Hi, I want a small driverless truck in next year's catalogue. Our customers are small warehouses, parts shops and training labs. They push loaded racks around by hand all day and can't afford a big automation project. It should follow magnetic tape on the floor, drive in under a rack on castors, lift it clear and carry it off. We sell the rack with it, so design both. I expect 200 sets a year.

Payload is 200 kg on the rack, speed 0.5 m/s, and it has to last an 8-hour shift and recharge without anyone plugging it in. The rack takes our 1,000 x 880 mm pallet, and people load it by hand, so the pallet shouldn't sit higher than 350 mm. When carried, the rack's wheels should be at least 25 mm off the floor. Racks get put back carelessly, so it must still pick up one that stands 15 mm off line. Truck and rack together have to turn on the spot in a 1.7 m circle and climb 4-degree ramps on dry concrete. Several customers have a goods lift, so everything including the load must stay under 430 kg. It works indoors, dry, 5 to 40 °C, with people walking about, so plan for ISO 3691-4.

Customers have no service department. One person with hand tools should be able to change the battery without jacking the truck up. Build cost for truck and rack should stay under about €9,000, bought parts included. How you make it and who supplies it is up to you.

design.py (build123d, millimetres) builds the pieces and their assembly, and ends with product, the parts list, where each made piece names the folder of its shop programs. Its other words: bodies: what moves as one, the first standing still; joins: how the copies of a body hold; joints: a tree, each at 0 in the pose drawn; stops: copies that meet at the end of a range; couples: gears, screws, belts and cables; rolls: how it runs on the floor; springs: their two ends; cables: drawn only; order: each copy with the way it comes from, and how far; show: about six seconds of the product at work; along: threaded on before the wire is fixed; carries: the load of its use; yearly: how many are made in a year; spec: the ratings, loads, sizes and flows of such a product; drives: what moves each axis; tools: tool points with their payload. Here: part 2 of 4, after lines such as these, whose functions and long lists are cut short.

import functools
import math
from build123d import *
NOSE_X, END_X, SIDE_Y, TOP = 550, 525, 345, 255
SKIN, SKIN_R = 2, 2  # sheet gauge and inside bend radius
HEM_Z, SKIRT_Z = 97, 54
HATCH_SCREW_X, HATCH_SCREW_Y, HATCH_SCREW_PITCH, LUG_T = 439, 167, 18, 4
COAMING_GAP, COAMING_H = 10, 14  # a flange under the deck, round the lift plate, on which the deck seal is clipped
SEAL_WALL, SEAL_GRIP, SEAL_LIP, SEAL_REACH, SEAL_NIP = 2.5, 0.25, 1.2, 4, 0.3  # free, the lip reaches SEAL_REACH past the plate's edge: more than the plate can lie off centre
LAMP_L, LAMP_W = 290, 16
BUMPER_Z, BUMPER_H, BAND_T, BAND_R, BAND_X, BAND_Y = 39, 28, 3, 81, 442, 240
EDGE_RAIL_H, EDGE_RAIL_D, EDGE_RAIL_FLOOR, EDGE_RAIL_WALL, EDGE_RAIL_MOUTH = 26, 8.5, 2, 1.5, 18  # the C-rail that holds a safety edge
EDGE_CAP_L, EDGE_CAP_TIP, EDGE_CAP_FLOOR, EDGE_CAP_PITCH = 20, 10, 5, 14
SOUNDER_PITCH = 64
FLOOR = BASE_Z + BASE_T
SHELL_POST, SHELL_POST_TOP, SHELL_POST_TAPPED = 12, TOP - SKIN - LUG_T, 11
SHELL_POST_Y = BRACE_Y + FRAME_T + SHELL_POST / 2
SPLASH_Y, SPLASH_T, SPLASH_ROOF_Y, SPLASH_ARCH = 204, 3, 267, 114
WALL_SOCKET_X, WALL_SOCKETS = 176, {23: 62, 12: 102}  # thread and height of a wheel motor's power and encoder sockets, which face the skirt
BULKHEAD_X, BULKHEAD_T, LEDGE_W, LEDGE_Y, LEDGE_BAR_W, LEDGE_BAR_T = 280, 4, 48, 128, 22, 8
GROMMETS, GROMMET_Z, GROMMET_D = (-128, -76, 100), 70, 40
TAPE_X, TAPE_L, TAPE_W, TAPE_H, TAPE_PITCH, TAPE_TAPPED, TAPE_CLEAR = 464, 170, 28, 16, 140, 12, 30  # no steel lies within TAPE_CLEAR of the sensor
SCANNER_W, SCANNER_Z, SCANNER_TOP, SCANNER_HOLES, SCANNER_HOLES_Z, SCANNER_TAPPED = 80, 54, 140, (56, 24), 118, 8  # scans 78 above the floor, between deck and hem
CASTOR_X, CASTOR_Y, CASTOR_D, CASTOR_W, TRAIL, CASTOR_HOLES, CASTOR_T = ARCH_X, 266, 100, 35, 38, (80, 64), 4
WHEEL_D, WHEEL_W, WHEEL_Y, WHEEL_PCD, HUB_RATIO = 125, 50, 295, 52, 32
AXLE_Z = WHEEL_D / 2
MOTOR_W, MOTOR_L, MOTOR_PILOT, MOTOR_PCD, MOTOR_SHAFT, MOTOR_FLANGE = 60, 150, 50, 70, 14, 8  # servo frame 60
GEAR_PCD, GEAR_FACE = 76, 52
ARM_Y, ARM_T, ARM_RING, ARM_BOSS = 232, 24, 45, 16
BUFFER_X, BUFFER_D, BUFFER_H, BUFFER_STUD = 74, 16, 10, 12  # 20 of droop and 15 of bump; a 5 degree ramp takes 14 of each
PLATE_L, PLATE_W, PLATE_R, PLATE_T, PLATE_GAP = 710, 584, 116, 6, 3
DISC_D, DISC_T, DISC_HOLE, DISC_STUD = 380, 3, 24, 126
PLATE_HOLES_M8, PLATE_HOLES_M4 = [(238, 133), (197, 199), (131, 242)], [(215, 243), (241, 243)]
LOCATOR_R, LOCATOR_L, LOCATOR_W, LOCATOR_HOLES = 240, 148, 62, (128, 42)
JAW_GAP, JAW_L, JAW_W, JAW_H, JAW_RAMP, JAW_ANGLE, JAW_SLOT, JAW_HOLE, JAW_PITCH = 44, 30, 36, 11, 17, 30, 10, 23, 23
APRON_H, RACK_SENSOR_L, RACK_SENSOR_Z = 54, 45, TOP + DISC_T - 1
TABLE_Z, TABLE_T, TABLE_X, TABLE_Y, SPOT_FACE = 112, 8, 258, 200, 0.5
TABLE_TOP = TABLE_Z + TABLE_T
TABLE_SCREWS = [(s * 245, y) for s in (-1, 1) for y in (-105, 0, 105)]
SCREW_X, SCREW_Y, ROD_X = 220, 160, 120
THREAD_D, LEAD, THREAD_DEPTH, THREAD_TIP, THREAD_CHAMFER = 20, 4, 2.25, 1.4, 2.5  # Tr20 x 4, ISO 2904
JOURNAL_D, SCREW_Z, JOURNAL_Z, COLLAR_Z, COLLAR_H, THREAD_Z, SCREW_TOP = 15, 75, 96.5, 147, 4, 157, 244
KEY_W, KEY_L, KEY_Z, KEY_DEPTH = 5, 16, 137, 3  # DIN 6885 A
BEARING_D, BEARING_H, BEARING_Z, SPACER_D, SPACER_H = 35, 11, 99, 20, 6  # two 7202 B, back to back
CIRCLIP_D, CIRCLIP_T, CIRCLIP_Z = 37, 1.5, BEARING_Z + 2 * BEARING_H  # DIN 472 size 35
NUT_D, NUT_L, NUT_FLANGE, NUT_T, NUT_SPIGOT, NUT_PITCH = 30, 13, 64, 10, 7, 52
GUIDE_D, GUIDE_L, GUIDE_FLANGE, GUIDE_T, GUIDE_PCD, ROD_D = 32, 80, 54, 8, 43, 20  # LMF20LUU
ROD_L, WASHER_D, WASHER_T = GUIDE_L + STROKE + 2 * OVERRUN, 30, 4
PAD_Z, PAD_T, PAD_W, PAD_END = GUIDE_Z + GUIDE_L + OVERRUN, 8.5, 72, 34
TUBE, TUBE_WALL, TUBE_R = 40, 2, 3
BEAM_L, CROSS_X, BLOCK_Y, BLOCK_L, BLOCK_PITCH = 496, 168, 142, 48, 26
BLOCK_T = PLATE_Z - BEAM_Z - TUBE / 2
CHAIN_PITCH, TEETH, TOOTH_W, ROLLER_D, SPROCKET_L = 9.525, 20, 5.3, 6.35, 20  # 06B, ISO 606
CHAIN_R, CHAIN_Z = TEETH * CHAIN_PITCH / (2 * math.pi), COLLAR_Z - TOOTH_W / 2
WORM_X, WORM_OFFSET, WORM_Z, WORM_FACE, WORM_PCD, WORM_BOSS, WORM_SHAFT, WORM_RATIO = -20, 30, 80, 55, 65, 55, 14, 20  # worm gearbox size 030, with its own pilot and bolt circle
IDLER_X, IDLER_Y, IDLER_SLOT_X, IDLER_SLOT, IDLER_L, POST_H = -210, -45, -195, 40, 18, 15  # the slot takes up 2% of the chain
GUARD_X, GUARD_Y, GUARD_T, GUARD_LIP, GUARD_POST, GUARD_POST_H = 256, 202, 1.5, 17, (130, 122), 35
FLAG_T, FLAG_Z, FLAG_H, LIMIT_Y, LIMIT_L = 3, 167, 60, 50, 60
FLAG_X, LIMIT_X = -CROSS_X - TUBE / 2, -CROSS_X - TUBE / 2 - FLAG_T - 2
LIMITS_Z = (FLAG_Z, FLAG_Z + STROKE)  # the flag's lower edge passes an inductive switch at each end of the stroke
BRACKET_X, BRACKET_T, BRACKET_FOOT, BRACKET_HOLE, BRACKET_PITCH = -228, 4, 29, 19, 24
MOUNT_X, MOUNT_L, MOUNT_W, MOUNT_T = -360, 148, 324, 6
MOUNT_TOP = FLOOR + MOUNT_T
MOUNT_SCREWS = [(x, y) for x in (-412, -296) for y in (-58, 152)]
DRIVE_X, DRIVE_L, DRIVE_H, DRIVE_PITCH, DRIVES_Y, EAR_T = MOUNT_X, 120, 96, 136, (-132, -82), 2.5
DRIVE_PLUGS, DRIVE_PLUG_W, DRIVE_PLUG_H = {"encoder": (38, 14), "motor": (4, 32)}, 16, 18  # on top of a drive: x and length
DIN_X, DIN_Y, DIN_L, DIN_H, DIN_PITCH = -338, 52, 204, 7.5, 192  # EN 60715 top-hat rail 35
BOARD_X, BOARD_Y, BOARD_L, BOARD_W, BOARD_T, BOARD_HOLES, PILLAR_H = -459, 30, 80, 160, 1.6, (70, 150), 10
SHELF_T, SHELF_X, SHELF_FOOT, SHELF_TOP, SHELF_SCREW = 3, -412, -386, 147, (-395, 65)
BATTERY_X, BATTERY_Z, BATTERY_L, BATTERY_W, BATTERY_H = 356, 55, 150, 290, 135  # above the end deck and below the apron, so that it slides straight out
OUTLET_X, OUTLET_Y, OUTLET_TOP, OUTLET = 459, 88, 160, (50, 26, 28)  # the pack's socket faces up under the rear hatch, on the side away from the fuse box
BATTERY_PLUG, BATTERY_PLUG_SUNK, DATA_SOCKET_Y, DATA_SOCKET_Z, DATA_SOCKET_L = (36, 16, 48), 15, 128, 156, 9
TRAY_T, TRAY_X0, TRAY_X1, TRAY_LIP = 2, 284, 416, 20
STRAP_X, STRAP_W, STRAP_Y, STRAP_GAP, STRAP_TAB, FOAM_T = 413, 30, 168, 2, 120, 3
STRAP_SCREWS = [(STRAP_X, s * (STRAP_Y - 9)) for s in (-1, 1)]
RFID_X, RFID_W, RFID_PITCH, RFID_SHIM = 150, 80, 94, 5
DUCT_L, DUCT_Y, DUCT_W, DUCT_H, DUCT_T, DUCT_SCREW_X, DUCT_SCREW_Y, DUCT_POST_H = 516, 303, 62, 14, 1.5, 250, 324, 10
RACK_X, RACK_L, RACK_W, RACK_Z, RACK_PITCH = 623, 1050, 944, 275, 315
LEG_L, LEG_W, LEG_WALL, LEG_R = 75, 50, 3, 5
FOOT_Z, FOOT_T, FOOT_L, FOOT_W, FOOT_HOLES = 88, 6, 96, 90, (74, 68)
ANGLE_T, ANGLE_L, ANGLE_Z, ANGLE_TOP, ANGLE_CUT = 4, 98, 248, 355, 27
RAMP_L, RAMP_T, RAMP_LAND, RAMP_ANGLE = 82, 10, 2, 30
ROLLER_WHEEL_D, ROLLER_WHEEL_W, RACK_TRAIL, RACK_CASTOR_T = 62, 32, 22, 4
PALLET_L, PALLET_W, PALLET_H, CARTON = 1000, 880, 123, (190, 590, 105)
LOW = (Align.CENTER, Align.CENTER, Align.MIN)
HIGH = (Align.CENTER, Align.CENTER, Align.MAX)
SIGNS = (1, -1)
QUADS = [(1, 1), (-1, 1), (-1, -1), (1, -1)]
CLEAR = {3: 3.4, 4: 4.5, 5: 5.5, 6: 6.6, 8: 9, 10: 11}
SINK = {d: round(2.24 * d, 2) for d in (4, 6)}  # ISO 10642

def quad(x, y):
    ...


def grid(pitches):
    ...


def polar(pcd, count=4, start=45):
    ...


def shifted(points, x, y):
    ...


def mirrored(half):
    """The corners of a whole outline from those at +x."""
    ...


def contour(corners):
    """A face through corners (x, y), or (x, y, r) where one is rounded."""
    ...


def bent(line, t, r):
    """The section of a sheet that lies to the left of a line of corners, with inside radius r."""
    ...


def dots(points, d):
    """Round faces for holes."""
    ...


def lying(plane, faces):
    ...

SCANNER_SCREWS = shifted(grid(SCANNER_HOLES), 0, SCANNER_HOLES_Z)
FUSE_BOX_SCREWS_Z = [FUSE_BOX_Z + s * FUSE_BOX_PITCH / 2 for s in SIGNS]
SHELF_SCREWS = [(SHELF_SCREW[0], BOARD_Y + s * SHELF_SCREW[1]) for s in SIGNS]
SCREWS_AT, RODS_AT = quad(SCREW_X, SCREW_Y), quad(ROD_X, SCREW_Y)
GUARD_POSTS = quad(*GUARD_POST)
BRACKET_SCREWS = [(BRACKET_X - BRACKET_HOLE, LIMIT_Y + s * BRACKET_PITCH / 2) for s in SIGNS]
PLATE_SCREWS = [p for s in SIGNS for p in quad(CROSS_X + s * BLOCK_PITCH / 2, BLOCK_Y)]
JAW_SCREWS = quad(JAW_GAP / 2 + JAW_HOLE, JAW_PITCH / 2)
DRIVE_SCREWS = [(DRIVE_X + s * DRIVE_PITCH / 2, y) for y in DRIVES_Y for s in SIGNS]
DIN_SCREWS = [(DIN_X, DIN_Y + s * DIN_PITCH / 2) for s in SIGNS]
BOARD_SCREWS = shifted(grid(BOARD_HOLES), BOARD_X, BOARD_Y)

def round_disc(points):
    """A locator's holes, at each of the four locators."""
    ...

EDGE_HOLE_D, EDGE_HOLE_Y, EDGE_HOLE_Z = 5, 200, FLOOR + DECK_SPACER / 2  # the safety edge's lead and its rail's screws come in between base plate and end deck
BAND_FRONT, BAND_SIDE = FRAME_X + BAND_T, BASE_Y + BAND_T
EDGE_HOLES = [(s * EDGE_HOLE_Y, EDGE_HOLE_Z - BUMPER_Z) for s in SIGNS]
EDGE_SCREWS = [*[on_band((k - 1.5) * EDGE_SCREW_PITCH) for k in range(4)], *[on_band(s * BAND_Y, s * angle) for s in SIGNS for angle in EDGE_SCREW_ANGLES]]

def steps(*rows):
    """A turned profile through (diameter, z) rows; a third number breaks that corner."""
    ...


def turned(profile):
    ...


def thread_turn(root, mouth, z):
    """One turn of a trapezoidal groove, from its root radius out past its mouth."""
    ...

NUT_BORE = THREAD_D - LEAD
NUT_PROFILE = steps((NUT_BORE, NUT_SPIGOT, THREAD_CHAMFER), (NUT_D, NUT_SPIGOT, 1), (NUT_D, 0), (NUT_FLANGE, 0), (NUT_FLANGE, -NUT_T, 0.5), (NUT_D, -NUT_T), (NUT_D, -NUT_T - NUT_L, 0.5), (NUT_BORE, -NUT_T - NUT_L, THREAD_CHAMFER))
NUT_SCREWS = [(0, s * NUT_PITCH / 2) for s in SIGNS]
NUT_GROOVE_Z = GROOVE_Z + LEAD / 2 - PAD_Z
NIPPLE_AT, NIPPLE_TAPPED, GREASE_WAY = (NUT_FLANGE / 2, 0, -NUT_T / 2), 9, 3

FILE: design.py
def make_lift_nut():
    turn = thread_turn(NUT_BORE / 2 + THREAD_DEPTH, NUT_BORE / 2 - 0.3, NUT_GROOVE_Z)
    with BuildPart() as nut:
        revolve(turned(NUT_PROFILE), Axis.Z)
        with Locations(NUT_SCREWS):
            Cylinder(3, NUT_T, align=HIGH, mode=Mode.SUBTRACT)
        with Locations(Location(NIPPLE_AT, (0, 90, 0))):
            Cylinder(2.5, NIPPLE_TAPPED, align=HIGH, mode=Mode.SUBTRACT)
            Cylinder(GREASE_WAY / 2, NUT_FLANGE / 2, align=HIGH, mode=Mode.SUBTRACT)
        for k in range(math.ceil((NUT_SPIGOT - NUT_GROOVE_Z) / LEAD) + 1):
            add(turn.moved(Location((0, 0, k * LEAD))), mode=Mode.SUBTRACT, clean=False)
    return nut.part


ROD_TAPPED = 22
ROD_PROFILE = steps((0, -ROD_TAPPED), (8, -ROD_TAPPED), (8, 0), (ROD_D, 0, 1), (ROD_D, -ROD_L, 1), (8, -ROD_L), (8, ROD_TAPPED - ROD_L), (0, ROD_TAPPED - ROD_L))


def make_guide_rod():
    with BuildPart() as rod:
        revolve(turned(ROD_PROFILE), Axis.Z)
    return rod.part


def make_end_washer():
    with BuildPart() as washer:
        Cylinder(WASHER_D / 2, WASHER_T, align=LOW)
        Cylinder(4.25, WASHER_T, align=LOW, mode=Mode.SUBTRACT)
    return washer.part


POST_PROFILE = steps((10.2, POST_H), (17, POST_H), (17, POST_H - 5), (28, POST_H - 5, 0.5), (28, 0), (10.2, 0))


def make_idler_post():
    with BuildPart() as post:
        revolve(turned(POST_PROFILE), Axis.Z)
    return post.part


def make_chain_guard():
    """Lies on four posts over the chain, with a lip down each side; with the lift raised it slides 65 up the screws, past the switches and their flag, and lays the chain open."""
    with BuildPart() as guard:
        extrude(Plane.YZ * bent(mirrored([(GUARD_Y, GUARD_T - GUARD_LIP), (GUARD_Y, GUARD_T)]), GUARD_T, GUARD_T), GUARD_X, both=True)
        with BuildSketch():
            for d, places in ((NUT_D + 4, SCREWS_AT), (GUIDE_D + 4, RODS_AT), (15, TABLE_SCREWS), (CLEAR[5], GUARD_POSTS)):
                with Locations(places):
                    Circle(d / 2)
            with Locations((IDLER_SLOT_X, IDLER_Y)):
                SlotCenterToCenter(IDLER_SLOT, 26)
            with Locations((-GUARD_X, LIMIT_Y)):
                RectangleRounded(2 * (GUARD_X + FLAG_X + 4), 46, 4)  # the chain passes under this notch, and is oiled through it
        extrude(amount=GUARD_T, mode=Mode.SUBTRACT)
    return guard.part


def tube_section(w=TUBE, h=TUBE, wall=TUBE_WALL, r=TUBE_R):
    return contour([(*p, r) for p in grid((w, h))]).cut(contour([(*p, r - wall) for p in grid((w - 2 * wall, h - 2 * wall))]))


BEAM_HOLES = {24: [(s * SCREW_X, 0) for s in SIGNS], 16: [(s * ROD_X, 0) for s in SIGNS]}
VENT_D = 4


def make_carrier_beam():
    with BuildPart() as beam:
        extrude(Plane.YZ * tube_section(), BEAM_L / 2, both=True)
        for d, places in BEAM_HOLES.items():
            extrude(dots(places, d), TUBE, both=True, mode=Mode.SUBTRACT)
    return beam.part


def vented_tube(length):
    """Square tube along x, with a hole underneath that lets the welding gas out."""
    with BuildPart() as tube:
        extrude(Plane.YZ * tube_section(), length / 2, both=True)
        Cylinder(VENT_D / 2, TUBE, align=HIGH, mode=Mode.SUBTRACT)
    return tube.part


TIE_L = 2 * SCREW_Y - TUBE


def make_carrier_tie():
    return vented_tube(TIE_L)


def make_nut_pad():
    """Under a beam's end, with the nut at the origin and the guide rod toward -x; both float in their holes until tightened, on a face that is milled after welding."""
    reach = SCREW_X - ROD_X
    with BuildPart() as pad:
        with BuildSketch():
            add(contour([(PAD_END, PAD_W / 2, 15), (-PAD_END / 2, PAD_W / 2, 15), (-reach - 18, 14, 6), (-reach - 18, -14, 6), (-PAD_END / 2, -PAD_W / 2, 15), (PAD_END, -PAD_W / 2, 15)]))
            Circle(NUT_D / 2 + 0.75, mode=Mode.SUBTRACT)
            with Locations(NUT_SCREWS):
                Circle(7 / 2, mode=Mode.SUBTRACT)
            with Locations((-reach, 0)):
                Circle(10 / 2, mode=Mode.SUBTRACT)
        extrude(amount=PAD_T)
    return pad.part


def make_plate_block():
    with BuildPart() as block:
        with BuildSketch():
            RectangleRounded(BLOCK_L, 28, 4)
            with GridLocations(BLOCK_PITCH, 0, 2, 1):
                Circle(3, mode=Mode.SUBTRACT)
        extrude(amount=BLOCK_T)
    return block.part


def make_limit_flag():
    with BuildPart() as flag:
        with BuildSketch():
            RectangleRounded(30, FLAG_H, 2)
        extrude(amount=FLAG_T)
    return flag.part


def make_limit_bracket():
    with BuildPart() as bracket:
        extrude(Plane.XZ * bent([(-BRACKET_FOOT, 0), (0, 0), (0, LIMITS_Z[1] + 18 - TABLE_TOP)], BRACKET_T, BRACKET_T), 20, both=True)
        with BuildSketch(Plane.YZ):
            with Locations([(0, z - TABLE_TOP) for z in LIMITS_Z]):
                SlotCenterToCenter(8, 12.4, rotation=90)
        extrude(amount=-BRACKET_T, mode=Mode.SUBTRACT)
        extrude(dots(shifted(BRACKET_SCREWS, -BRACKET_X, -LIMIT_Y), CLEAR[5]), BRACKET_T, mode=Mode.SUBTRACT)
    return bracket.part


# ======== Lift plate

PLATE_TAPS = {8: [p for at in PLATE_HOLES_M8 for p in quad(*at)], 5: round_disc(grid(LOCATOR_HOLES)), 4: [p for at in PLATE_HOLES_M4 for p in quad(*at)] + round_disc(JAW_SCREWS)}


def make_lift_plate():
    with BuildPart() as plate:
        with BuildSketch():
            RectangleRounded(PLATE_L, PLATE_W, PLATE_R)
            for d, places in ((12, [(0, 0)]), (CLEAR[5], quad(DISC_STUD, DISC_STUD)), *PLATE_TAPS.items()):  # M12 x 1 in the middle, for the rack sensor
                with Locations(places):
                    Circle(d / 2, mode=Mode.SUBTRACT)
        extrude(amount=PLATE_T)
        with Locations([(*p, PLATE_T) for p in PLATE_SCREWS]):
            CounterSinkHole(CLEAR[6] / 2, SINK[6] / 2, counter_sink_angle=90)
    return plate.part


def make_apron():
    """Half of the band that closes the gap under the raised plate; it is flush with the plate's edge, and runs in the deck seal."""
    x, y = PLATE_L / 2, PLATE_W / 2
    with BuildPart() as apron:
        extrude(bent([(0, -y), (x, -y), (x, y), (0, y)], SKIN, PLATE_R - SKIN), APRON_H)
    return apron.part


def make_disc():
    with BuildPart() as disc:
        with BuildSketch():
            Circle(DISC_D / 2)
            Circle(DISC_HOLE / 2, mode=Mode.SUBTRACT)
            with Locations(quad(DISC_STUD, DISC_STUD)):
                Circle(2, mode=Mode.SUBTRACT)
        extrude(amount=DISC_T)
    return disc.part


def make_locator_base():
    with BuildPart() as base:
        with BuildSketch():
            RectangleRounded(LOCATOR_L, LOCATOR_W, 5)
            with GridLocations(*LOCATOR_HOLES, 2, 2):
                Circle(CLEAR[5] / 2, mode=Mode.SUBTRACT)
            with Locations(JAW_SCREWS):
                Circle(CLEAR[4] / 2, mode=Mode.SUBTRACT)
        extrude(amount=DISC_T)
    return base.part


JAW_SINK, JAW_SINK_D, JAW_WEB = 4, 8, 4
JAW_TOE = JAW_H - JAW_RAMP * math.tan(math.radians(JAW_ANGLE))


def make_locator_jaw():
    """Two of these centre a rack tube on their ramps as the plate rises, from 20 aside."""
    with BuildPart() as jaw:
        extrude(Plane.XZ * contour([(0, 0), (JAW_L, 0), (JAW_L, JAW_H), (JAW_RAMP, JAW_H), (0, JAW_TOE)]), JAW_W / 2, both=True)
        with Locations((JAW_L / 2, 0, JAW_WEB)):
            Box(JAW_L, JAW_SLOT, JAW_H, align=LOW, mode=Mode.SUBTRACT)
        with Locations([(JAW_HOLE, s * JAW_PITCH / 2, JAW_H) for s in SIGNS]):
            CounterBoreHole(CLEAR[4] / 2, JAW_SINK_D / 2, JAW_SINK)
    return jaw.part


# ======== Mounts for the electrics

MOUNT_TAPS = {4: shifted(DRIVE_SCREWS + DIN_SCREWS + SHELF_SCREWS, -MOUNT_X, 0)}


def make_mounting_plate():
    with BuildPart() as plate:
        with BuildSketch():
            RectangleRounded(MOUNT_L, MOUNT_W, 5)
            for d, places in ((CLEAR[4], shifted(MOUNT_SCREWS, -MOUNT_X, 0)), *MOUNT_TAPS.items()):
                with Locations(places):
                    Circle(d / 2, mode=Mode.SUBTRACT)
        extrude(amount=MOUNT_T)
    return plate.part


def make_board_shelf():
    """Holds the control board over the scanner, under the hatch."""
    under = SHELF_TOP - SHELF_T
    with BuildPart() as shelf:
        extrude(Plane.XZ.offset(-BOARD_Y) * bent([(BOARD_X - BOARD_L / 2 - 1, under), (SHELF_X, under), (SHELF_X, MOUNT_TOP), (SHELF_FOOT, MOUNT_TOP)], SHELF_T, SHELF_T), BOARD_W / 2, both=True)
        with BuildSketch(Plane.YZ.offset(SHELF_X)):
            with Locations((BOARD_Y, (MOUNT_TOP + SHELF_TOP) / 2)):
                RectangleRounded(BOARD_W - 50, 60, 10)
        extrude(amount=SHELF_T, mode=Mode.SUBTRACT)
        extrude(lying(Plane.XY.offset(under), dots(BOARD_SCREWS, 3)), SHELF_T, mode=Mode.SUBTRACT)
        extrude(lying(Plane.XY.offset(MOUNT_TOP), dots(SHELF_SCREWS, CLEAR[4])), SHELF_T, mode=Mode.SUBTRACT)
    return shelf.part


def make_control_board():
    with BuildPart() as board:
        with BuildSketch():
            Rectangle(BOARD_L, BOARD_W)
            with GridLocations(*BOARD_HOLES, 2, 2):
                Circle(1.6, mode=Mode.SUBTRACT)
        extrude(amount=BOARD_T)
    return board.part


def make_battery_tray():
    """Stands on a leg at each end; a lip on each side guides the pack."""
    y, under, lip_from, lip_to = BATTERY_W / 2 + STRAP_GAP + TRAY_T, BATTERY_Z - TRAY_T, TRAY_X0 + 10, STRAP_X - STRAP_W
    with BuildPart() as tray:
        extrude(Plane.XZ * bent([(TRAY_X1, FLOOR), (TRAY_X1, BATTERY_Z), (TRAY_X0, BATTERY_Z), (TRAY_X0, FLOOR)], TRAY_T, TRAY_T), y - 3 * TRAY_T, both=True)
        extrude(Plane.YZ.offset(lip_from) * bent([(-y, under + TRAY_LIP), (-y, under), (y, under), (y, under + TRAY_LIP)], TRAY_T, TRAY_T), lip_to - lip_from, dir=(1, 0, 0))
    return tray.part


def make_battery_strap():
    """Presses the pack down through its foam pad, and its tab holds the pack against the bulkhead."""
    y, z, back = BATTERY_W / 2 + STRAP_GAP, BATTERY_Z + BATTERY_H + STRAP_GAP, BATTERY_X + BATTERY_L / 2 + 0.5
    with BuildPart() as strap:
        extrude(Plane.YZ.offset(STRAP_X) * bent([(-STRAP_Y, FLOOR), (-y, FLOOR), (-y, z), (y, z), (y, FLOOR), (STRAP_Y, FLOOR)], TRAY_T, TRAY_T), STRAP_W / 2, both=True)
        extrude(Plane.XZ * bent([(STRAP_X, z), (back, z), (back, z - TRAY_LIP)], TRAY_T, TRAY_T), STRAP_TAB / 2, both=True)
        extrude(lying(Plane.XY.offset(FLOOR), dots(STRAP_SCREWS, CLEAR[5])), TRAY_T, mode=Mode.SUBTRACT)
    return strap.part


def make_cable_tray():
    """Carries the cables over a drive wheel, and is its mudguard."""
    inner, outer = DUCT_Y - DUCT_W / 2, DUCT_Y + DUCT_W / 2
    with BuildPart() as tray:
        extrude(Plane.YZ * bent([(inner, DUCT_H), (inner, 0), (outer, 0), (outer, DUCT_H)], DUCT_T, DUCT_T), DUCT_L / 2, both=True)
        extrude(dots([(s * DUCT_SCREW_X, DUCT_SCREW_Y) for s in SIGNS], CLEAR[5]), DUCT_T, mode=Mode.SUBTRACT)
    return tray.part


def make_reader_frame():
    with BuildPart() as frame:
        with BuildSketch():
            RectangleRounded(RFID_PITCH + 16, RFID_PITCH + 16, 6)
            RectangleRounded(RFID_W + 1, RFID_W + 1, 10, mode=Mode.SUBTRACT)
            with GridLocations(RFID_PITCH, RFID_PITCH, 2, 2):
                Circle(CLEAR[4] / 2, mode=Mode.SUBTRACT)
        extrude(amount=RFID_SHIM)
    return frame.part


# ======== Rack

END_RAIL_L, LONG_RAIL_L, CROSS_L = RACK_W - 2 * ANGLE_T, RACK_L - 2 * TUBE, (RACK_W - 3 * TUBE) / 2
LEG_H = RACK_Z - FOOT_Z - FOOT_T


def make_rack_end_rail():
    return vented_tube(END_RAIL_L)


def make_rack_long_rail():
    return vented_tube(LONG_RAIL_L)


def make_rack_cross_piece():
    return vented_tube(CROSS_L)


def make_rack_leg():
    with BuildPart() as leg:
        extrude(tube_section(LEG_L, LEG_W, LEG_WALL, LEG_R), LEG_H)
    return leg.part


def make_foot_plate():
    with BuildPart() as foot:
        with BuildSketch():
            RectangleRounded(FOOT_L, FOOT_W, 8)
            with GridLocations(*FOOT_HOLES, 2, 2):
                Circle(3, mode=Mode.SUBTRACT)
        extrude(amount=FOOT_T)
    return foot.part


def make_corner_guide():
    """Wraps the frame's corner, which is at the origin."""
    end = ANGLE_T - ANGLE_L
    cut = contour([(end, 0), (end + ANGLE_CUT, 0), (end, ANGLE_CUT)])
    with BuildPart() as guide:
        extrude(bent([(ANGLE_T, end), (ANGLE_T, ANGLE_T), (end, ANGLE_T)], ANGLE_T, ANGLE_T), ANGLE_TOP - ANGLE_Z)
        for plane in (Plane.XZ, Plane.YZ):
            extrude(plane * cut, 2 * ANGLE_T, both=True, mode=Mode.SUBTRACT)
    return guide.part


RAMP_H = ANGLE_TOP - RACK_Z - TUBE
RAMP_DROP = (RAMP_T - RAMP_LAND) / math.tan(math.radians(RAMP_ANGLE))


def make_guide_ramp():
    """Leads the pallet in; its back is at y = 0."""
    with BuildPart() as ramp:
        extrude(Plane.YZ * contour([(0, 0), (0, RAMP_H), (-RAMP_LAND, RAMP_H), (-RAMP_T, RAMP_H - RAMP_DROP), (-RAMP_T, 0)]), RAMP_L / 2, both=True)
    return ramp.part


# ======== Bought parts: outsides and moving halves only

def barrel(*rows):
    """A round body through (diameter, z) rows."""
    with BuildPart() as body:
        revolve(turned(steps(*rows)), Axis.Z)
    return body.part


def ring(outer, inner, low, high):
    return barrel((inner, low), (outer, low), (outer, high), (inner, high))


@functools.cache
def make_screw(name):
    standard, size = name.split()
    d, length = (int(v) for v in size[1:].split("x"))
    key = {3: 2, 4: 2.5, 5: 3, 6: 4, 8: 5, 10: 6}[d]
    tip = [(0, -length), (d, -length, min(0.12 * d, 0.6))]
    with BuildPart() as screw:
        if standard == "ISO4762":
            top, head = d, {3: 5.5, 4: 7, 5: 8.5, 6: 10, 8: 13, 10: 16}[d]
            revolve(turned(steps(*tip, (d, 0), (head, 0), (head, top, d / 10), (0, top))), Axis.Z)
        elif standard == "ISO7380":
            top, head = 0.55 * d, {3: 5.7, 4: 7.6, 5: 9.5, 6: 10.5, 8: 14}[d]
            revolve(turned([*steps(*tip, (d, 0))[:-1], (d / 2, 0), (head / 2, 0), (head / 2, top / 6), (0.36 * head, top, d / 2), (0, top)]), Axis.Z)
        else:
            top = 0
            revolve(turned(steps(*tip, (d, -0.62 * d), (2.24 * d, 0), (0, 0))), Axis.Z)
        with BuildSketch(Plane.XY.offset(top)):
            RegularPolygon(key / 2, 6, major_radius=False)
        extrude(amount=-0.35 * d, mode=Mode.SUBTRACT)
    return screw.part


def make_nut(d, flats, high, collar=0):
    with BuildPart() as nut:
        with BuildSketch():
            RegularPolygon(flats / 2, 6, major_radius=False)
        extrude(amount=high)
        revolve(turned([(0, 0), (flats / 2, 0), (0.6 * flats, 0.07 * flats), (0.6 * flats, high - 0.07 * flats), (flats / 2, high), (0, high)]), Axis.Z, mode=Mode.INTERSECT)
        if collar:
            Cone(0.47 * flats, 0.42 * flats, high + collar, align=LOW)
        Cylinder(d / 2, high + collar, align=LOW, mode=Mode.SUBTRACT)
    return nut.part


def make_e_clip():
    with BuildPart() as clip:
        with BuildSketch():
            Circle(11.5)
            Circle(6, mode=Mode.SUBTRACT)
            Rectangle(10.9, 12, align=(Align.CENTER, Align.MIN), mode=Mode.SUBTRACT)
        extrude(amount=1.3)
    return clip.part


def make_circlip():
    with BuildPart() as clip:
        with BuildSketch():
            Circle(CIRCLIP_D / 2)
            Circle(CIRCLIP_D / 2 - 3.4, mode=Mode.SUBTRACT)
            Rectangle(10, CIRCLIP_D, align=(Align.CENTER, Align.MIN), mode=Mode.SUBTRACT)
        extrude(amount=CIRCLIP_T)
    return clip.part


def make_buffer():
    return barrel((0, -BUFFER_STUD), (5, -BUFFER_STUD), (5, 0), (BUFFER_D, 0), (BUFFER_D, BUFFER_H), (0, BUFFER_H))


def make_grease_nipple():
    with BuildPart() as nipple:
        add(barrel((0, -5), (5, -5), (5, 3), (4.5, 3), (4.5, 6), (6.5, 7), (6.5, 8), (4, 10), (0, 10)))
        add(make_nut(4, 7, 3))
    return nipple.part


def make_key():
    with BuildPart() as key:
        with BuildSketch():
            SlotOverall(KEY_L, KEY_W)
        extrude(amount=KEY_W)
    return key.part


def keyed(d, low, high):
    """A shaft with its key at +x."""
    with BuildPart() as shaft:
        with BuildSketch(Plane.XY.offset(low)):
            Circle(d / 2)
            Rectangle(d / 2 + 2, KEY_W, align=(Align.MIN, Align.CENTER))
        extrude(amount=high - low)
    return shaft.part


def make_castor_plate(length, width, t, holes, d, race):
    with BuildPart() as plate:
        with BuildSketch():
            RectangleRounded(length, width, 8)
            with GridLocations(*holes, 2, 2):
                Circle(CLEAR[d] / 2, mode=Mode.SUBTRACT)
        extrude(amount=-t)
        Cylinder(race / 2, t + 5, align=HIGH)
    return plate.part


def make_castor_fork(top, race, trail, wheel_d, width, pedal=False):
    """With its swivel axis on z and the floor at z = 0."""
    axle, outer = wheel_d / 2, width / 2 + 4
    with BuildPart() as fork:
        legs = contour([(-race / 2 + 6, top - 5), (-race / 2 + 6, top - 14), (trail - 12, axle - 13, 12), (trail + 15, axle - 13, 12), (max(trail + 15, race / 2 - 6), top - 5)])
        extrude(Plane.XZ * legs, outer, both=True)
        with Locations((trail, 0, 0)):
            Box(2 * wheel_d, width + 2, top - 9, align=LOW, mode=Mode.SUBTRACT)
        with Locations((0, 0, top)):
            Cylinder(race / 2, 8, align=HIGH)
        if pedal:
            extrude(Plane.XZ * bent([(trail + 8, top - 9), (trail + 44, top - 9), (trail + 54, top - 20)], 3, 3), 15, both=True)
        extrude(lying(Plane.XZ, dots([(trail, axle)], 10)), outer, both=True, mode=Mode.SUBTRACT)
    return fork.part


def make_castor_axle(width):
    outer = width / 2 + 4
    with BuildPart() as axle:
        Cylinder(5, 2 * outer + 7)
        with BuildSketch(Plane.XY.offset(outer), Plane.XY.offset(-outer - 3.5)):  # flat heads, which leave the way to the castor's bolts free
            RegularPolygon(8.5, 6, major_radius=False)
        extrude(amount=3.5)
    return axle.part


def make_castor_wheel(d, width):
    side = [(10.1, width / 2 + 0.8), (24, width / 2 + 0.8), (26, width / 2 - 3), (0.76 * d, width / 2 - 3), (0.8 * d, width / 2), (d, width / 2, 3)]
    return barrel(*side, *[(row[0], -row[1], *row[2:]) for row in reversed(side)])


def make_rigid_fork():
    with BuildPart() as fork:
        add(make_castor_fork(FOOT_Z - RACK_CASTOR_T, 56, 0, ROLLER_WHEEL_D, ROLLER_WHEEL_W))
        with Locations((0, 0, FOOT_Z)):
            add(make_castor_plate(FOOT_L - 4, FOOT_W - 4, RACK_CASTOR_T, FOOT_HOLES, 6, 56))
    return fork.part


MOTOR_OUTLETS, MOTOR_OUTLET_L, MOTOR_OUTLET_H = (80, 135), 18, 14  # the flying leads for power and brake, and for the encoder, leave toward the flange


def make_servo_case():
    with BuildPart() as case:
        with BuildSketch():
            RectangleRounded(MOTOR_W, MOTOR_W, 3)
            with Locations(polar(MOTOR_PCD)):
                Circle(CLEAR[5] / 2, mode=Mode.SUBTRACT)
        extrude(amount=-MOTOR_FLANGE)
        with BuildSketch(Plane.XY.offset(-MOTOR_FLANGE)):
            Rectangle(MOTOR_W, MOTOR_W)
            with GridLocations(MOTOR_W, MOTOR_W, 2, 2):
                RectangleRounded(22, 22, 5, mode=Mode.SUBTRACT)
        extrude(amount=MOTOR_FLANGE - MOTOR_L)
        Cylinder(MOTOR_PILOT / 2 - 0.02, 3, align=LOW)
        for z in MOTOR_OUTLETS:
            with Locations((MOTOR_W / 2, 0, -z)):
                Box(2 * MOTOR_OUTLET_H, 16, MOTOR_OUTLET_L)
        add(barrel((0, -110.1), (30.1, -110.1), (30.1, -11.9), (MOTOR_SHAFT + 0.1, -11.9), (MOTOR_SHAFT + 0.1, 3), (0, 3)), mode=Mode.SUBTRACT)
    return case.part


def make_servo_shaft():
    with BuildPart() as shaft:
        add(barrel((0, -110), (30, -110), (30, -12), (MOTOR_SHAFT, -12), (MOTOR_SHAFT, 30), (0, 30)))
        add(keyed(MOTOR_SHAFT, 8, 30))
    return shaft.part


def make_gear_input(d, reach):
    """The hollow input of a reducer, with its sun or worm; z = 0 is the motor's flange."""
    with BuildPart() as hub:
        add(barrel((0, 6), (28, 6), (28, 34), (d, 34), (d, reach), (0, reach)))
        add(keyed(MOTOR_SHAFT, 6, 31), mode=Mode.SUBTRACT)
    return hub.part


HUB_FACE = ARM_T + GEAR_FACE


def make_hub_gear_case():
    with BuildPart() as case:
        add(barrel((28.1, 5.9), (20, 5.9), (20, 4), (MOTOR_PILOT - 0.04, 4, 0.5), (MOTOR_PILOT - 0.04, ARM_T), (88, ARM_T), (88, ARM_T + 11, 1), (70, ARM_T + 11), (70, HUB_FACE - 11), (40.1, HUB_FACE - 11), (40.1, 58), (52.1, 58), (52.1, 37), (10.1, 37), (10.1, 34.1), (28.1, 34.1)))
        with Locations([(*p, ARM_T) for p in polar(GEAR_PCD, 4, 0)]):
            Cylinder(2.5, 11, align=LOW, mode=Mode.SUBTRACT)
    return case.part

def make_hub_gear_output():
    with BuildPart() as hub:
        add(barrel((0, 56.1), (10.1, 56.1), (10.1, 37.1), (52, 37.1), (52, 57.9), (40, 57.9), (40, HUB_FACE - 10.5), (70, HUB_FACE - 10.5), (70, HUB_FACE), (29.96, HUB_FACE), (29.96, HUB_FACE + 7, 1), (0, HUB_FACE + 7)))
        with Locations([(*p, HUB_FACE) for p in polar(WHEEL_PCD, 6, 0)]):
            Cylinder(3, 10.5, align=HIGH, mode=Mode.SUBTRACT)
    return hub.part


WHEEL_WEB, WHEEL_WEB_T, RIM_D = ARM_Y + HUB_FACE - WHEEL_Y, 6, 100


def make_wheel_centre():
    w, web = WHEEL_W / 2, WHEEL_WEB + WHEEL_WEB_T
    with BuildPart() as centre:
        add(barrel((30, WHEEL_WEB), (84, WHEEL_WEB), (84, -w), (RIM_D, -w), (RIM_D, w), (84, w), (78, web), (30, web)))
        with Locations(polar(WHEEL_PCD, 6, 0)):
            Cylinder(CLEAR[6] / 2, WHEEL_W, mode=Mode.SUBTRACT)
    return centre.part


def make_tyre():
    return barrel((RIM_D, -WHEEL_W / 2), (WHEEL_D, -WHEEL_W / 2, 3), (WHEEL_D, WHEEL_W / 2, 3), (RIM_D, WHEEL_W / 2))


WORM_INPUT = Plane((-WORM_FACE, WORM_OFFSET, WORM_Z), x_dir=(0, -1, 0), z_dir=(1, 0, 0))
WORM_TAPPED = 11


def make_worm_case():
    """With its output on z, at the heights of the body."""
    with BuildPart() as case:
        with BuildSketch(Plane.XY.offset(TABLE_Z)):
            RectangleRounded(80, 80, 10)
        extrude(amount=2 * (WORM_Z - TABLE_Z))
        with BuildSketch(WORM_INPUT):
            RectangleRounded(MOTOR_W, MOTOR_W, 5)
        extrude(amount=WORM_FACE + 44)
        with Locations((0, 0, TABLE_Z)):
            Cylinder(WORM_BOSS / 2, TABLE_T, align=LOW)
        with Locations((0, 0, TABLE_TOP)):
            Cylinder(11.05, 55, align=HIGH, mode=Mode.SUBTRACT)
        with Locations((0, 0, WORM_Z)):
            Cylinder(22, 16.2, mode=Mode.SUBTRACT)
        with Locations([(*p, TABLE_Z) for p in polar(WORM_PCD)]):
            Cylinder(3, WORM_TAPPED, align=HIGH, mode=Mode.SUBTRACT)
        with Locations(WORM_INPUT):
            add(barrel((0, 0), (MOTOR_PILOT, 0), (MOTOR_PILOT, 4), (20, 4), (20, 5.9), (28.1, 5.9), (28.1, 34.1), (16.1, 34.1), (16.1, WORM_FACE + 25.1), (0, WORM_FACE + 25.1)), mode=Mode.SUBTRACT)
        extrude(lying(WORM_INPUT, dots(polar(MOTOR_PCD), 5)), 10, mode=Mode.SUBTRACT)
    return case.part


def make_worm_output():
    low = COLLAR_Z - SPROCKET_L
    with BuildPart() as shaft:
        add(barrel((0, TABLE_TOP - 54.9), (22, TABLE_TOP - 54.9), (22, low), (0, low)))
        with Locations((0, 0, WORM_Z)):
            Cylinder(21.9, 16)
        add(keyed(WORM_SHAFT, low, COLLAR_Z - 0.5))
        with Locations((0, 0, COLLAR_Z)):
            Cylinder(3, 16, align=HIGH, mode=Mode.SUBTRACT)
    return shaft.part


def toothed():
    """A 06B sprocket's plate, with a roller seat on +x. Tooth flanks"""
    with BuildSketch() as plate:
        Circle(CHAIN_R + 3)
        with PolarLocations(CHAIN_R, TEETH):
            add(contour([(3.2, -4.8), (3.2, 4.8), (-9, 0, 3.25)]), mode=Mode.SUBTRACT)
    return plate.sketch


def make_sprocket(bore):
    with BuildPart() as sprocket:
        extrude(toothed(), -TOOTH_W)
        Cylinder(18, SPROCKET_L, align=HIGH)
        Cylinder(bore / 2, SPROCKET_L, align=HIGH, mode=Mode.SUBTRACT)
        Box(bore / 2 + 2.3, KEY_W, SPROCKET_L, align=(Align.MIN, Align.CENTER, Align.MAX), mode=Mode.SUBTRACT)
    return sprocket.part


def make_idler_wheel():
    with BuildPart() as idler:
        extrude(toothed(), TOOTH_W / 2, both=True)
        Cylinder(20, 12)
        Cylinder(11.05, 12, mode=Mode.SUBTRACT)
    return idler.part


# The chain's way: each wheel, and whether the chain turns left (1) or right (-1) round it
CHAIN_WHEELS = [(*SCREWS_AT[0], 1), (*SCREWS_AT[1], 1), (IDLER_X, IDLER_Y, -1), (*SCREWS_AT[2], 1), (*SCREWS_AT[3], 1), (WORM_X, 0, -1)]


@functools.cache
def chain_way(aside=0):
    """The chain's pitch line, or a line that far to its right; and how far along it each wheel begins, and at what angle."""
    spans = []
    for (x, y, a), (u, v, b) in zip(CHAIN_WHEELS, CHAIN_WHEELS[1:] + CHAIN_WHEELS[:1]):
        heading = math.atan2(v - y, u - x) - math.asin((b - a) * CHAIN_R / math.hypot(u - x, v - y))
        right = Vector(math.sin(heading), -math.cos(heading))
        spans.append((Vector(x, y) + right * (a * CHAIN_R + aside), Vector(u, v) + right * (b * CHAIN_R + aside)))
    edges, entries = [], []
    for k, (x, y, _) in enumerate(CHAIN_WHEELS):
        before, entry = spans[k - 1]
        entries.append((sum(e.length for e in edges), math.degrees(math.atan2(entry.Y - y, entry.X - x))))
        edges += [Edge.make_tangent_arc(entry, (entry - before).normalized(), spans[k][0]), Edge.make_line(*spans[k])]
    return Wire(edges), entries


LINKS = 2 * round(chain_way()[0].length / CHAIN_PITCH / 2)


def sprocket_turn(k):
    """The angle at which wheel k has its seats under the rollers."""
    way, entries = chain_way()
    tooth = 360 / TEETH
    ahead = -entries[k][0] % (way.length / LINKS)
    return (entries[k][1] + CHAIN_WHEELS[k][2] * math.degrees(ahead / CHAIN_R) + tooth / 2) % tooth - tooth / 2


def make_chain():
    """Rollers between two rows of side plates. Each row is one band"""
    way = chain_way()[0]
    band = Face(chain_way(4.1)[0], [chain_way(-4.1)[0]])
    with BuildPart() as chain:
        extrude(dots([way.position_at(k / LINKS) for k in range(LINKS)], ROLLER_D), 2.9, both=True, clean=False)
        for s in SIGNS:
            extrude(band.moved(Location((0, 0, s * 2.9))), 2.4, dir=(0, 0, s), clean=False)
    return chain.part


def make_linear_bush():
    with BuildPart() as bush:
        add(barrel((ROD_D + 0.04, 0), (GUIDE_FLANGE, 0), (GUIDE_FLANGE, GUIDE_T), (GUIDE_D, GUIDE_T), (GUIDE_D, GUIDE_L, 0.5), (ROD_D + 0.04, GUIDE_L)))
        with Locations(polar(GUIDE_PCD)):
            Cylinder(CLEAR[5] / 2, GUIDE_T, align=LOW, mode=Mode.SUBTRACT)
    return bush.part


def make_grommet():
    return barrel((GROMMET_D - 6, -2), (GROMMET_D + 6, -2), (GROMMET_D + 6, 0), (GROMMET_D, 0), (GROMMET_D, BULKHEAD_T), (GROMMET_D + 6, BULKHEAD_T), (GROMMET_D + 6, BULKHEAD_T + 2), (GROMMET_D - 6, BULKHEAD_T + 2))


EDGE_DEEP, EDGE_FOOT, EDGE_SLEEVE, EDGE_CHAMBER, EDGE_CHAMBER_AT = NOSE_X - BAND_FRONT, 4.5, 10, (8, 16), 15.5


def whole(half):
    """A section from its corners at +y."""
    return contour([*half, *[(p[0], -p[1], *p[2:]) for p in reversed(half)]])


def round_band(section):
    """A section, with x outward, laid round the bumper band."""
    with BuildPart() as strip:
        with BuildLine() as path:
            JernArc((BAND_X, -BAND_SIDE), (1, 0), BAND_R + BAND_T, 90)
            Line((BAND_FRONT, -BAND_Y), (BAND_FRONT, BAND_Y))
            JernArc((BAND_FRONT, BAND_Y), (0, 1), BAND_R + BAND_T, 90)
        sweep(Plane((BAND_X, -BAND_SIDE, 0), x_dir=(0, -1, 0), z_dir=(-1, 0, 0)) * section, path.line)
    return strip.part


def make_edge_rail():
    h, mouth, lip = EDGE_RAIL_H / 2, EDGE_RAIL_MOUTH / 2, EDGE_RAIL_D - EDGE_RAIL_WALL
    with BuildPart() as rail:
        add(round_band(whole([(0, h), (EDGE_RAIL_D, h), (EDGE_RAIL_D, mouth), (lip, mouth), (lip, h - EDGE_RAIL_WALL), (EDGE_RAIL_FLOOR, h - EDGE_RAIL_WALL)])))
        with Locations(*EDGE_SCREWS):
            Cylinder(CLEAR[4] / 2, 3 * EDGE_RAIL_FLOOR, mode=Mode.SUBTRACT)
        extrude(lying(Plane.YZ.offset(BAND_FRONT), dots(EDGE_HOLES, EDGE_HOLE_D)), EDGE_RAIL_FLOOR, mode=Mode.SUBTRACT)
    return rail.part


def make_safety_edge():
    """The ribbed, hollow rubber profile; its barbed foot clips behind the rail's lips, clear of the screw heads, and a sleeve lines each of the band's cable holes."""
    deep, h, neck, lip = EDGE_DEEP, BUMPER_H / 2, EDGE_RAIL_MOUTH / 2, EDGE_RAIL_D - EDGE_RAIL_WALL
    foot = [(EDGE_FOOT, neck - 0.5), (lip - 0.5, neck + 1.5), (lip, neck + 1.5), (lip, neck), (EDGE_RAIL_D, neck), (EDGE_RAIL_D, h)]
    face = [(deep - 13, h), (deep - 12, h - 1.5), (deep - 10, h - 1.5), (deep - 9, h - 0.5), (deep - 2, h - 4, 5), (deep, 3), (deep - 1.5, 2)]
    with BuildPart() as edge:
        add(round_band(whole(foot + face).cut(contour([(*p, 3) for p in shifted(grid(EDGE_CHAMBER), EDGE_CHAMBER_AT, 0)]))))
        extrude(lying(Plane.YZ.offset(BAND_FRONT + EDGE_FOOT), dots(EDGE_HOLES, EDGE_HOLE_D - 0.2)), -EDGE_SLEEVE)
    return edge.part


def make_edge_cap():
    """Closes the rail, holds the rubber's tip by a peg in its chamber, and slopes so that it catches on nothing; z points out of the band."""
    with BuildPart() as cap:
        extrude(Plane.XZ * contour([(0, 0), (0, EDGE_DEEP), (-4, EDGE_DEEP, 4), (-EDGE_CAP_L, EDGE_CAP_TIP, 4), (-EDGE_CAP_L, 0)]), BUMPER_H / 2, both=True)
        with BuildSketch(Plane.YZ):
            with Locations((0, EDGE_CHAMBER_AT)):
                RectangleRounded(EDGE_CHAMBER[1], EDGE_CHAMBER[0], 3)
        extrude(amount=8)
        chamfer(cap.edges().group_by(Axis.X)[-1], 1)
        with Locations([(-EDGE_CAP_L / 2, s * EDGE_CAP_PITCH / 2, EDGE_DEEP) for s in SIGNS]):
            CounterBoreHole(CLEAR[4] / 2, 4.1, EDGE_DEEP - EDGE_CAP_FLOOR)
    return cap.part


BUTTON_L = 36


def panel_device(*front, d=22):
    """A threaded barrel behind a panel's face at z = 0, and what shows in front."""
    return barrel((0, -BUTTON_L), (d, -BUTTON_L, 1), (d, 0), *front)


def make_stop_button():
    return panel_device((29, 0), (29, 4), (22, 4), (22, 9), (40, 9), (40, 17, 2), (24, 20), (0, 20.5))


def make_push_button():
    return panel_device((25, 0), (25, 2.5, 1), (18, 2.5), (18, 1.5), (16, 1.5), (16, 3), (0, 3))


def make_main_switch():
    with BuildPart() as switch:
        add(panel_device((28, 0), (28, 4, 1), (0, 4)))
        Box(6, 24, 10, align=LOW)
    return switch.part


def make_key_switch():
    with BuildPart() as switch:
        add(panel_device((28, 0), (28, 4, 1), (0, 4)))
        with Locations((0, 0, 4)):
            Box(2, 9, 3, align=HIGH, mode=Mode.SUBTRACT)
    return switch.part


def make_charging_socket():
    return panel_device((30, 0), (30, 3), (26, 3), (26, 8, 1), (0, 8))


def make_scanner():
    """Hangs head down, with its back toward -x."""
    with BuildPart() as scanner:
        with BuildSketch(Plane.XY.offset(HEM_Z)):
            RectangleRounded(SCANNER_W, SCANNER_W, 6)
        extrude(amount=SCANNER_TOP - HEM_Z)
        add(barrel((0, SCANNER_Z), (72, SCANNER_Z, 2), (72, SCANNER_Z + 6), (68, SCANNER_Z + 6), (58, HEM_Z), (0, HEM_Z)))
        extrude(lying(Plane.YZ.offset(-SCANNER_W / 2), dots(SCANNER_SCREWS, 5)), SCANNER_TAPPED, mode=Mode.SUBTRACT)
    return scanner.part


def make_deck_seal():
    """A steel-cored channel that grips the coaming, and a lip, drawn as fitted, whose tip turns back under the deck to lead the apron in."""
    near, far, low, crest = COAMING_GAP - SEAL_WALL, COAMING_GAP + SKIN + SEAL_WALL, -COAMING_H - SEAL_WALL, -3.5
    jaws = COAMING_GAP + SEAL_GRIP, COAMING_GAP + SKIN - SEAL_GRIP
    channel = [(near, low + 2 * SEAL_LIP), (near, crest), (jaws[0], crest), (jaws[0], -COAMING_H), (jaws[1], -COAMING_H), (jaws[1], crest), (far, crest), (far, low, 2), (near, low)]
    lip = [(-SEAL_NIP, crest), (SEAL_REACH + 1, -0.5), (SEAL_REACH + 1.5, -1.4), (1.3 * SEAL_LIP - SEAL_NIP, crest - 0.4)]
    path = contour([(*p, PLATE_R) for p in grid((PLATE_L, PLATE_W))]).outer_wire()
    with BuildPart() as seal:
        sweep(Plane.XZ.shift_origin((PLATE_L / 2, 0, 0)) * contour(channel + lip), path)
    return seal.part


ANTENNA_OUT, ANTENNA_H = 28, 72


def make_antenna_stub():
    return barrel((0, -10), (6, -10), (6, 0), (9, 0), (9, 14, 1), (0, 14))


def make_antenna():
    with BuildPart() as antenna:
        add(barrel((0, -10), (6, -10), (6, 0), (9, 0), (9, ANTENNA_OUT + 4, 1), (0, ANTENNA_OUT + 4)))
        with Locations(Location((0, 0, ANTENNA_OUT), (-90, 0, 0))):
            Cone(4, 3, ANTENNA_H, align=LOW)
    return antenna.part


def eared(length, width, height, pitch, d, ear=EAR_T):
    """A cased unit on a foot that has a screw hole at each end."""
    with BuildPart() as unit:
        with BuildSketch():
            RectangleRounded(pitch + 3 * d, width, 2)
            with GridLocations(pitch, 0, 2, 1):
                Circle(CLEAR[d] / 2, mode=Mode.SUBTRACT)
        extrude(amount=ear)
        with BuildSketch():
            RectangleRounded(length, width, 2)
        extrude(amount=height)
    return unit.part


def make_servo_drive(width, rows):
    """All its plugs are on top, and pull upward."""
    with BuildPart() as drive:
        add(eared(DRIVE_L, width, DRIVE_H, DRIVE_PITCH, 4))
        with Locations((0, -width / 2, DRIVE_H / 2 + 4)):  # fins
            with GridLocations(12, 0, 9, 1):
                Box(7, 10, DRIVE_H - 8, mode=Mode.SUBTRACT)
        with Locations((-38, 2.5, DRIVE_H)):  # supply and bus terminals
            Box(40, width - 7, 4, align=LOW)
        for x, length in DRIVE_PLUGS.values():
            with Locations([(x, y, DRIVE_H) for y in rows]):
                Box(length, DRIVE_PLUG_W, DRIVE_PLUG_H, align=LOW)
    return drive.part


# Round keyed connectors with a screw ring, M23 x 1 and M12 x 1 (IEC 61076-2-101)
SOCKET_L, SOCKET_BACK, PLUG_GRIP, PLUG_L = 18, 16, 7, {23: 55, 12: 40}
LAMP_SOCKET_AXIS, LAMP_SOCKET_L = (-15, 9), 26


def make_wall_socket(d):
    """Goes through a wall from behind, with its lead; z = 0 is its flange's face."""
    return barrel((0, -SOCKET_BACK), (d, -SOCKET_BACK, 1), (d, -3), (d + 6, -3), (d + 6, 0), (d, 0), (d, SOCKET_L, 0.6), (0, SOCKET_L))


def make_round_plug(d):
    """z = 0 is the socket's mouth."""
    return barrel((0, 0), (d, 0), (d, -PLUG_GRIP), (d + 4, -PLUG_GRIP, 0.5), (d + 4, 6, 0.5), (d + 1, 6), (d + 1, PLUG_L[d] - 10), (0.7 * d, PLUG_L[d]), (0, PLUG_L[d]))


LAMP_SOCKET_MOUTH = Plane((LAMP_SOCKET_AXIS[0], LAMP_SOCKET_L, LAMP_SOCKET_AXIS[1]), z_dir=(0, 1, 0))


def make_lamp_socket():
    """An M12 cable socket on a foot with one screw hole."""
    with BuildPart() as holder:
        with BuildSketch():
            with Locations((LAMP_SOCKET_AXIS[0] / 2, 0)):
                RectangleRounded(30, 14, 2)
            Circle(CLEAR[5] / 2, mode=Mode.SUBTRACT)
        extrude(amount=EAR_T)
        with Locations(LAMP_SOCKET_MOUTH):
            add(barrel((0, -2 * LAMP_SOCKET_L), (16, -2 * LAMP_SOCKET_L, 3), (16, -9), (12, -9), (12, 0, 0.6), (0, 0)))
    return holder.part


def make_sounder():
    with BuildPart() as sounder:
        add(eared(50, 50, 22, SOUNDER_PITCH, 3, ear=6))
        with GridLocations(SOUNDER_PITCH, 0, 2, 1):
            add(ring(4, 3, 0, 6))
        Cylinder(19, 2, align=LOW, mode=Mode.SUBTRACT)
    return sounder.part


def make_din_rail():
    with BuildPart() as rail:
        extrude(Plane.XZ * bent([(-17.5, DIN_H - 1), (-13.5, DIN_H - 1), (-13.5, 0), (13.5, 0), (13.5, DIN_H - 1), (17.5, DIN_H - 1)], 1, 0.5), DIN_L / 2, both=True)
        extrude(dots([(0, s * DIN_PITCH / 2) for s in SIGNS], CLEAR[4]), 1, mode=Mode.SUBTRACT)
    return rail.part


# On the rail: y, width, height of the top
MODULES = {"Minus block": (-24, 23, 98), "Charge relay": (4, 28, 118), "Converter": (38, 32, 136), "Safety relay": (80, 45, 140), "Radio": (121, 30, 130)}


def make_module(name):
    _, width, top = MODULES[name]
    high = top - MOUNT_TOP
    with BuildPart() as module:
        side = [(17.5, DIN_H), (17.5, DIN_H - 1), (17, DIN_H - 1), (18, 3), (42, 3), (42, high - 12), (38, high - 12), (38, high, 2)]
        extrude(Plane.XZ * contour(mirrored(side)), width / 2, both=True)
    return module.part


HANDLE_Z, BATTERY_PLUG_AT = 158, (OUTLET_X - BATTERY_X, OUTLET_Y, OUTLET_TOP - BATTERY_PLUG_SUNK - BATTERY_Z)
DATA_SOCKET_MOUTH = Plane((BATTERY_L / 2 + DATA_SOCKET_L, DATA_SOCKET_Y, DATA_SOCKET_Z - BATTERY_Z), z_dir=(1, 0, 0))


def make_battery_plug():
    """With a detent on each side of its nose, and ribs to pull it by."""
    length, width, high = BATTERY_PLUG
    side = [(width / 2 - 1, 0), (width / 2, 1), (width / 2, 5), (width / 2 + 0.4, 7), (width / 2, 7.5), (width / 2, high - 10), (width / 2 + 2, high - 6), (width / 2 + 2, high, 1)]
    with BuildPart() as body:
        extrude(Plane.YZ * contour(mirrored(side)), length / 2, both=True)
        with Locations((length / 2, 0, 0)):  # keyway
            Box(4, 4, BATTERY_PLUG_SUNK, align=LOW, mode=Mode.SUBTRACT)
    return body.part


def make_battery():
    with BuildPart() as pack:
        with BuildSketch():
            RectangleRounded(BATTERY_L, BATTERY_W, 6)
        extrude(amount=BATTERY_H)
        chamfer(pack.edges().group_by(Axis.Z)[-1], 3)
        with Locations((BATTERY_L / 2, OUTLET_Y, OUTLET_TOP - BATTERY_Z)):
            Box(*OUTLET, align=(Align.MIN, Align.CENTER, Align.MAX))
        with Locations(BATTERY_PLUG_AT):
            add(make_battery_plug(), mode=Mode.SUBTRACT)
        with Locations(DATA_SOCKET_MOUTH):
            Cylinder(6, DATA_SOCKET_L, align=HIGH)
        with BuildSketch(Plane.XY.offset(HANDLE_Z - BATTERY_Z)):  # bow handle
            with Locations((BATTERY_L / 2, 0)):
                RectangleRounded(84, 130, 16)
                RectangleRounded(64, 110, 6, mode=Mode.SUBTRACT)
        extrude(amount=6, both=True)
    return pack.part


def make_tape_sensor():
    with BuildPart() as sensor:
        with BuildSketch():
            RectangleRounded(TAPE_W, TAPE_L, 3)
        extrude(amount=-TAPE_H)
        with GridLocations(0, TAPE_PITCH, 1, 2):
            Cylinder(2, TAPE_TAPPED, align=HIGH, mode=Mode.SUBTRACT)
    return sensor.part


def make_rfid_reader():
    with BuildPart() as reader:
        with BuildSketch():
            RectangleRounded(RFID_PITCH + 14, RFID_PITCH + 14, 6)
            with GridLocations(RFID_PITCH, RFID_PITCH, 2, 2):
                Circle(CLEAR[4] / 2, mode=Mode.SUBTRACT)
        extrude(amount=3)
        with BuildSketch():
            RectangleRounded(RFID_W, RFID_W, 10)
        extrude(amount=15, both=True)
    return reader.part


def make_lamp():
    with BuildPart() as lamp:
        Box(LAMP_L + 20, LAMP_W + 10, 8, align=HIGH)
    return lamp.part


def make_pillar(d, flats, high):
    with BuildPart() as pillar:
        with BuildSketch():
            RegularPolygon(flats / 2, 6, major_radius=False)
        extrude(amount=high)
        Cylinder(d / 2, d + 2, align=HIGH)
        with Locations((0, 0, high)):
            Cylinder(d / 2, min(2 * d, high - 2), align=HIGH, mode=Mode.SUBTRACT)
    return pillar.part


def make_coach_bolt():
    """DIN 603 M10 x 55."""
    with BuildPart() as bolt:
        revolve(turned([(0, -55), (4.4, -55), (5, -54.4), (5, 0), (12, 0), (12, 1), (8, 5, 6), (0, 5)]), Axis.Z)
        with BuildSketch():
            RectangleRounded(10.5, 10.5, 1.5)
        extrude(amount=-4)
    return bolt.part


LUG_L = 20


def make_cable_lug():
    with BuildPart() as lug:
        with BuildSketch():
            Circle(4.75)
            Rectangle(LUG_L / 2, 5, align=(Align.MIN, Align.CENTER))
            Circle(2.15, mode=Mode.SUBTRACT)
        extrude(amount=1)
        extrude(lying(Plane.YZ.offset(LUG_L), dots([(0, 3)], 6.4)), -12)
    return lug.part


def make_foam_pad():
    with BuildPart() as pad:
        Box(STRAP_W - 2, BATTERY_W - 20, FOAM_T, align=HIGH)
    return pad.part


def make_pallet():
    with BuildPart() as pallet:
        with GridLocations(0, (PALLET_W - 40) / 2, 1, 3):
            Box(PALLET_L, 40, PALLET_H, align=LOW)
        with Locations((0, 0, PALLET_H)):
            Box(PALLET_L, PALLET_W, 12, align=HIGH)
    return pallet.part


def make_carton():
    with BuildPart() as carton:
        Box(*CARTON, align=LOW)
        chamfer(carton.edges(), 2)
        with Locations((0, 0, 2.5)):
            Box(*(v - 5 for v in CARTON), align=LOW, mode=Mode.SUBTRACT)
    return carton.part


# ======== Places

UP, DOWN = (0, 0, 1), (0, 0, -1)
ENDS = (-1, 1)  # the end with the control panel first


def at(x=0, y=0, z=0, turn=0):
    return Location((x, y, z), (0, 0, turn))


def facing(origin, way, x_dir=None):
    return Plane(origin, x_dir=x_dir, z_dir=way).location


def on_end(s, place, out=0, way=1):
    """On the end face at s * x; a place is (y, z) as on the control panel, and the other end is turned about z."""
    return at(turn=90 * (s + 1)) * facing((-END_X - out, *place), (-way, 0, 0), (0, -way, 0))


def panel_place(s, x):
    """A plate drawn in y and z, with its thickness inward from s * x."""
    return at(turn=90 * (s + 1)) * facing((-x, 0, 0), (1, 0, 0), (0, 1, 0))


def side_place(s, y, x=0, z=0, t=0):
    """A plate drawn in x and z that lies between s * y and s * (y + t)."""
    return facing((x, s * y + t * (s > 0), z), (0, -1, 0), (1, 0, 0))


def corner_place(a, b, low, high):
    """One of four mirrored places for a piece between two heights: every second copy is turned over."""
    return at(z=low, turn=90 * (1 - a)) if a == b else at(z=high, turn=90 * (1 - a)) * Rotation(180, 0, 0)


def on_axle(s, out=0, spot=(0, 0), way=1):
    """On a drive unit, out from the motor's flange."""
    return facing((0, s * ARM_Y, AXLE_Z), (0, s, 0), (1, 0, 0)) * Location((*spot, out), (90 * (1 - way), 0, 0))


def on_splash_wall(s, d, out=0):
    """On a motor's socket, out from the wall's inner face."""
    return facing((WALL_SOCKET_X, s * (SPLASH_Y + out), WALL_SOCKETS[d]), (0, s, 0), (1, 0, 0))


def along_y(x, y, z):
    return facing((x, y, z), (0, 1, 0), (1, 0, 0))


def rising(points, z):
    return [at(*p, z) for p in points]


def hanging(points, z):
    return [facing((*p, z), DOWN) for p in points]


CASTORS_AT = quad(CASTOR_X, CASTOR_Y)
SCREW_TURNS = [sprocket_turn(k) for k in (0, 1, 3, 4)]
WORM_TURN, IDLER_TURN = sprocket_turn(5), sprocket_turn(2)
NUT_PLACES = [at(x, y, PAD_Z, 180 * (x < 0)) for x, y in SCREWS_AT]  # with their grease nipples toward the hatches
SCREW_PLACES = [at(x, y, 0, turn + 180 * (x < 0)) for (x, y), turn in zip(SCREWS_AT, SCREW_TURNS)]
END_TURNS = [at(turn=180), at()]
FUSE_BOX_X = HATCH_SCREW_X + SHELL_POST / 2
BUMPERS = [end * at(z=BUMPER_Z) for end in END_TURNS]
PACK = at(BATTERY_X, 0, BATTERY_Z)
LAMP_SOCKETS = [facing((s * HATCH_SCREW_X + SHELL_POST / 2, SHELL_POST_Y, FUSE_BOX_SCREWS_Z[0]), (1, 0, 0), UP) for s in ENDS]
SIGNAL_PLUGS = [*[on_splash_wall(s, 12, SOCKET_L) for s in SIGNS], *[place * LAMP_SOCKET_MOUTH.location for place in LAMP_SOCKETS], PACK * DATA_SOCKET_MOUTH.location]
MOTOR_PLACES = [*[on_axle(s) for s in SIGNS], at(WORM_X) * WORM_INPUT.location]
LOCATOR_PLACES = [at(turn=90 * k) * at(0, LOCATOR_R, TOP) for k in range(4)]
JAW_PLACES = [place * at(turn=turn) * at(JAW_GAP / 2, 0, DISC_T) for place in LOCATOR_PLACES for turn in (0, 180)]
BLOCKS_AT = [*quad(CROSS_X, BLOCK_Y), (0, SCREW_Y), (0, -SCREW_Y), (CROSS_X, 0), (-CROSS_X, 0)]
BEARINGS_AT = [at(*p, BEARING_Z + k * BEARING_H) for p in SCREWS_AT for k in (0, 1)]
IDLER_Z, RACK_MID, BOARD_Z = TABLE_TOP + POST_H, RACK_Z + TUBE / 2, SHELF_TOP + PILLAR_H
LEGS_AT = shifted(quad((RACK_L - LEG_L) / 2, (RACK_W - LEG_W) / 2), RACK_X, 0)
RACK_SWIVELS, RACK_RIGIDS = [LEGS_AT[0], LEGS_AT[3]], [LEGS_AT[1], LEGS_AT[2]]
RACK_AXLES = [*shifted(RACK_SWIVELS, -RACK_TRAIL, 0), *RACK_RIGIDS]
RACK_CORNERS = [at(RACK_X + a * RACK_L / 2, b * RACK_W / 2, 0, 90 * k) for k, (a, b) in enumerate(QUADS)]
RAMP_RUN = ANGLE_L - ANGLE_T - RAMP_L / 2
PALLET_TOP = RACK_Z + TUBE + PALLET_H
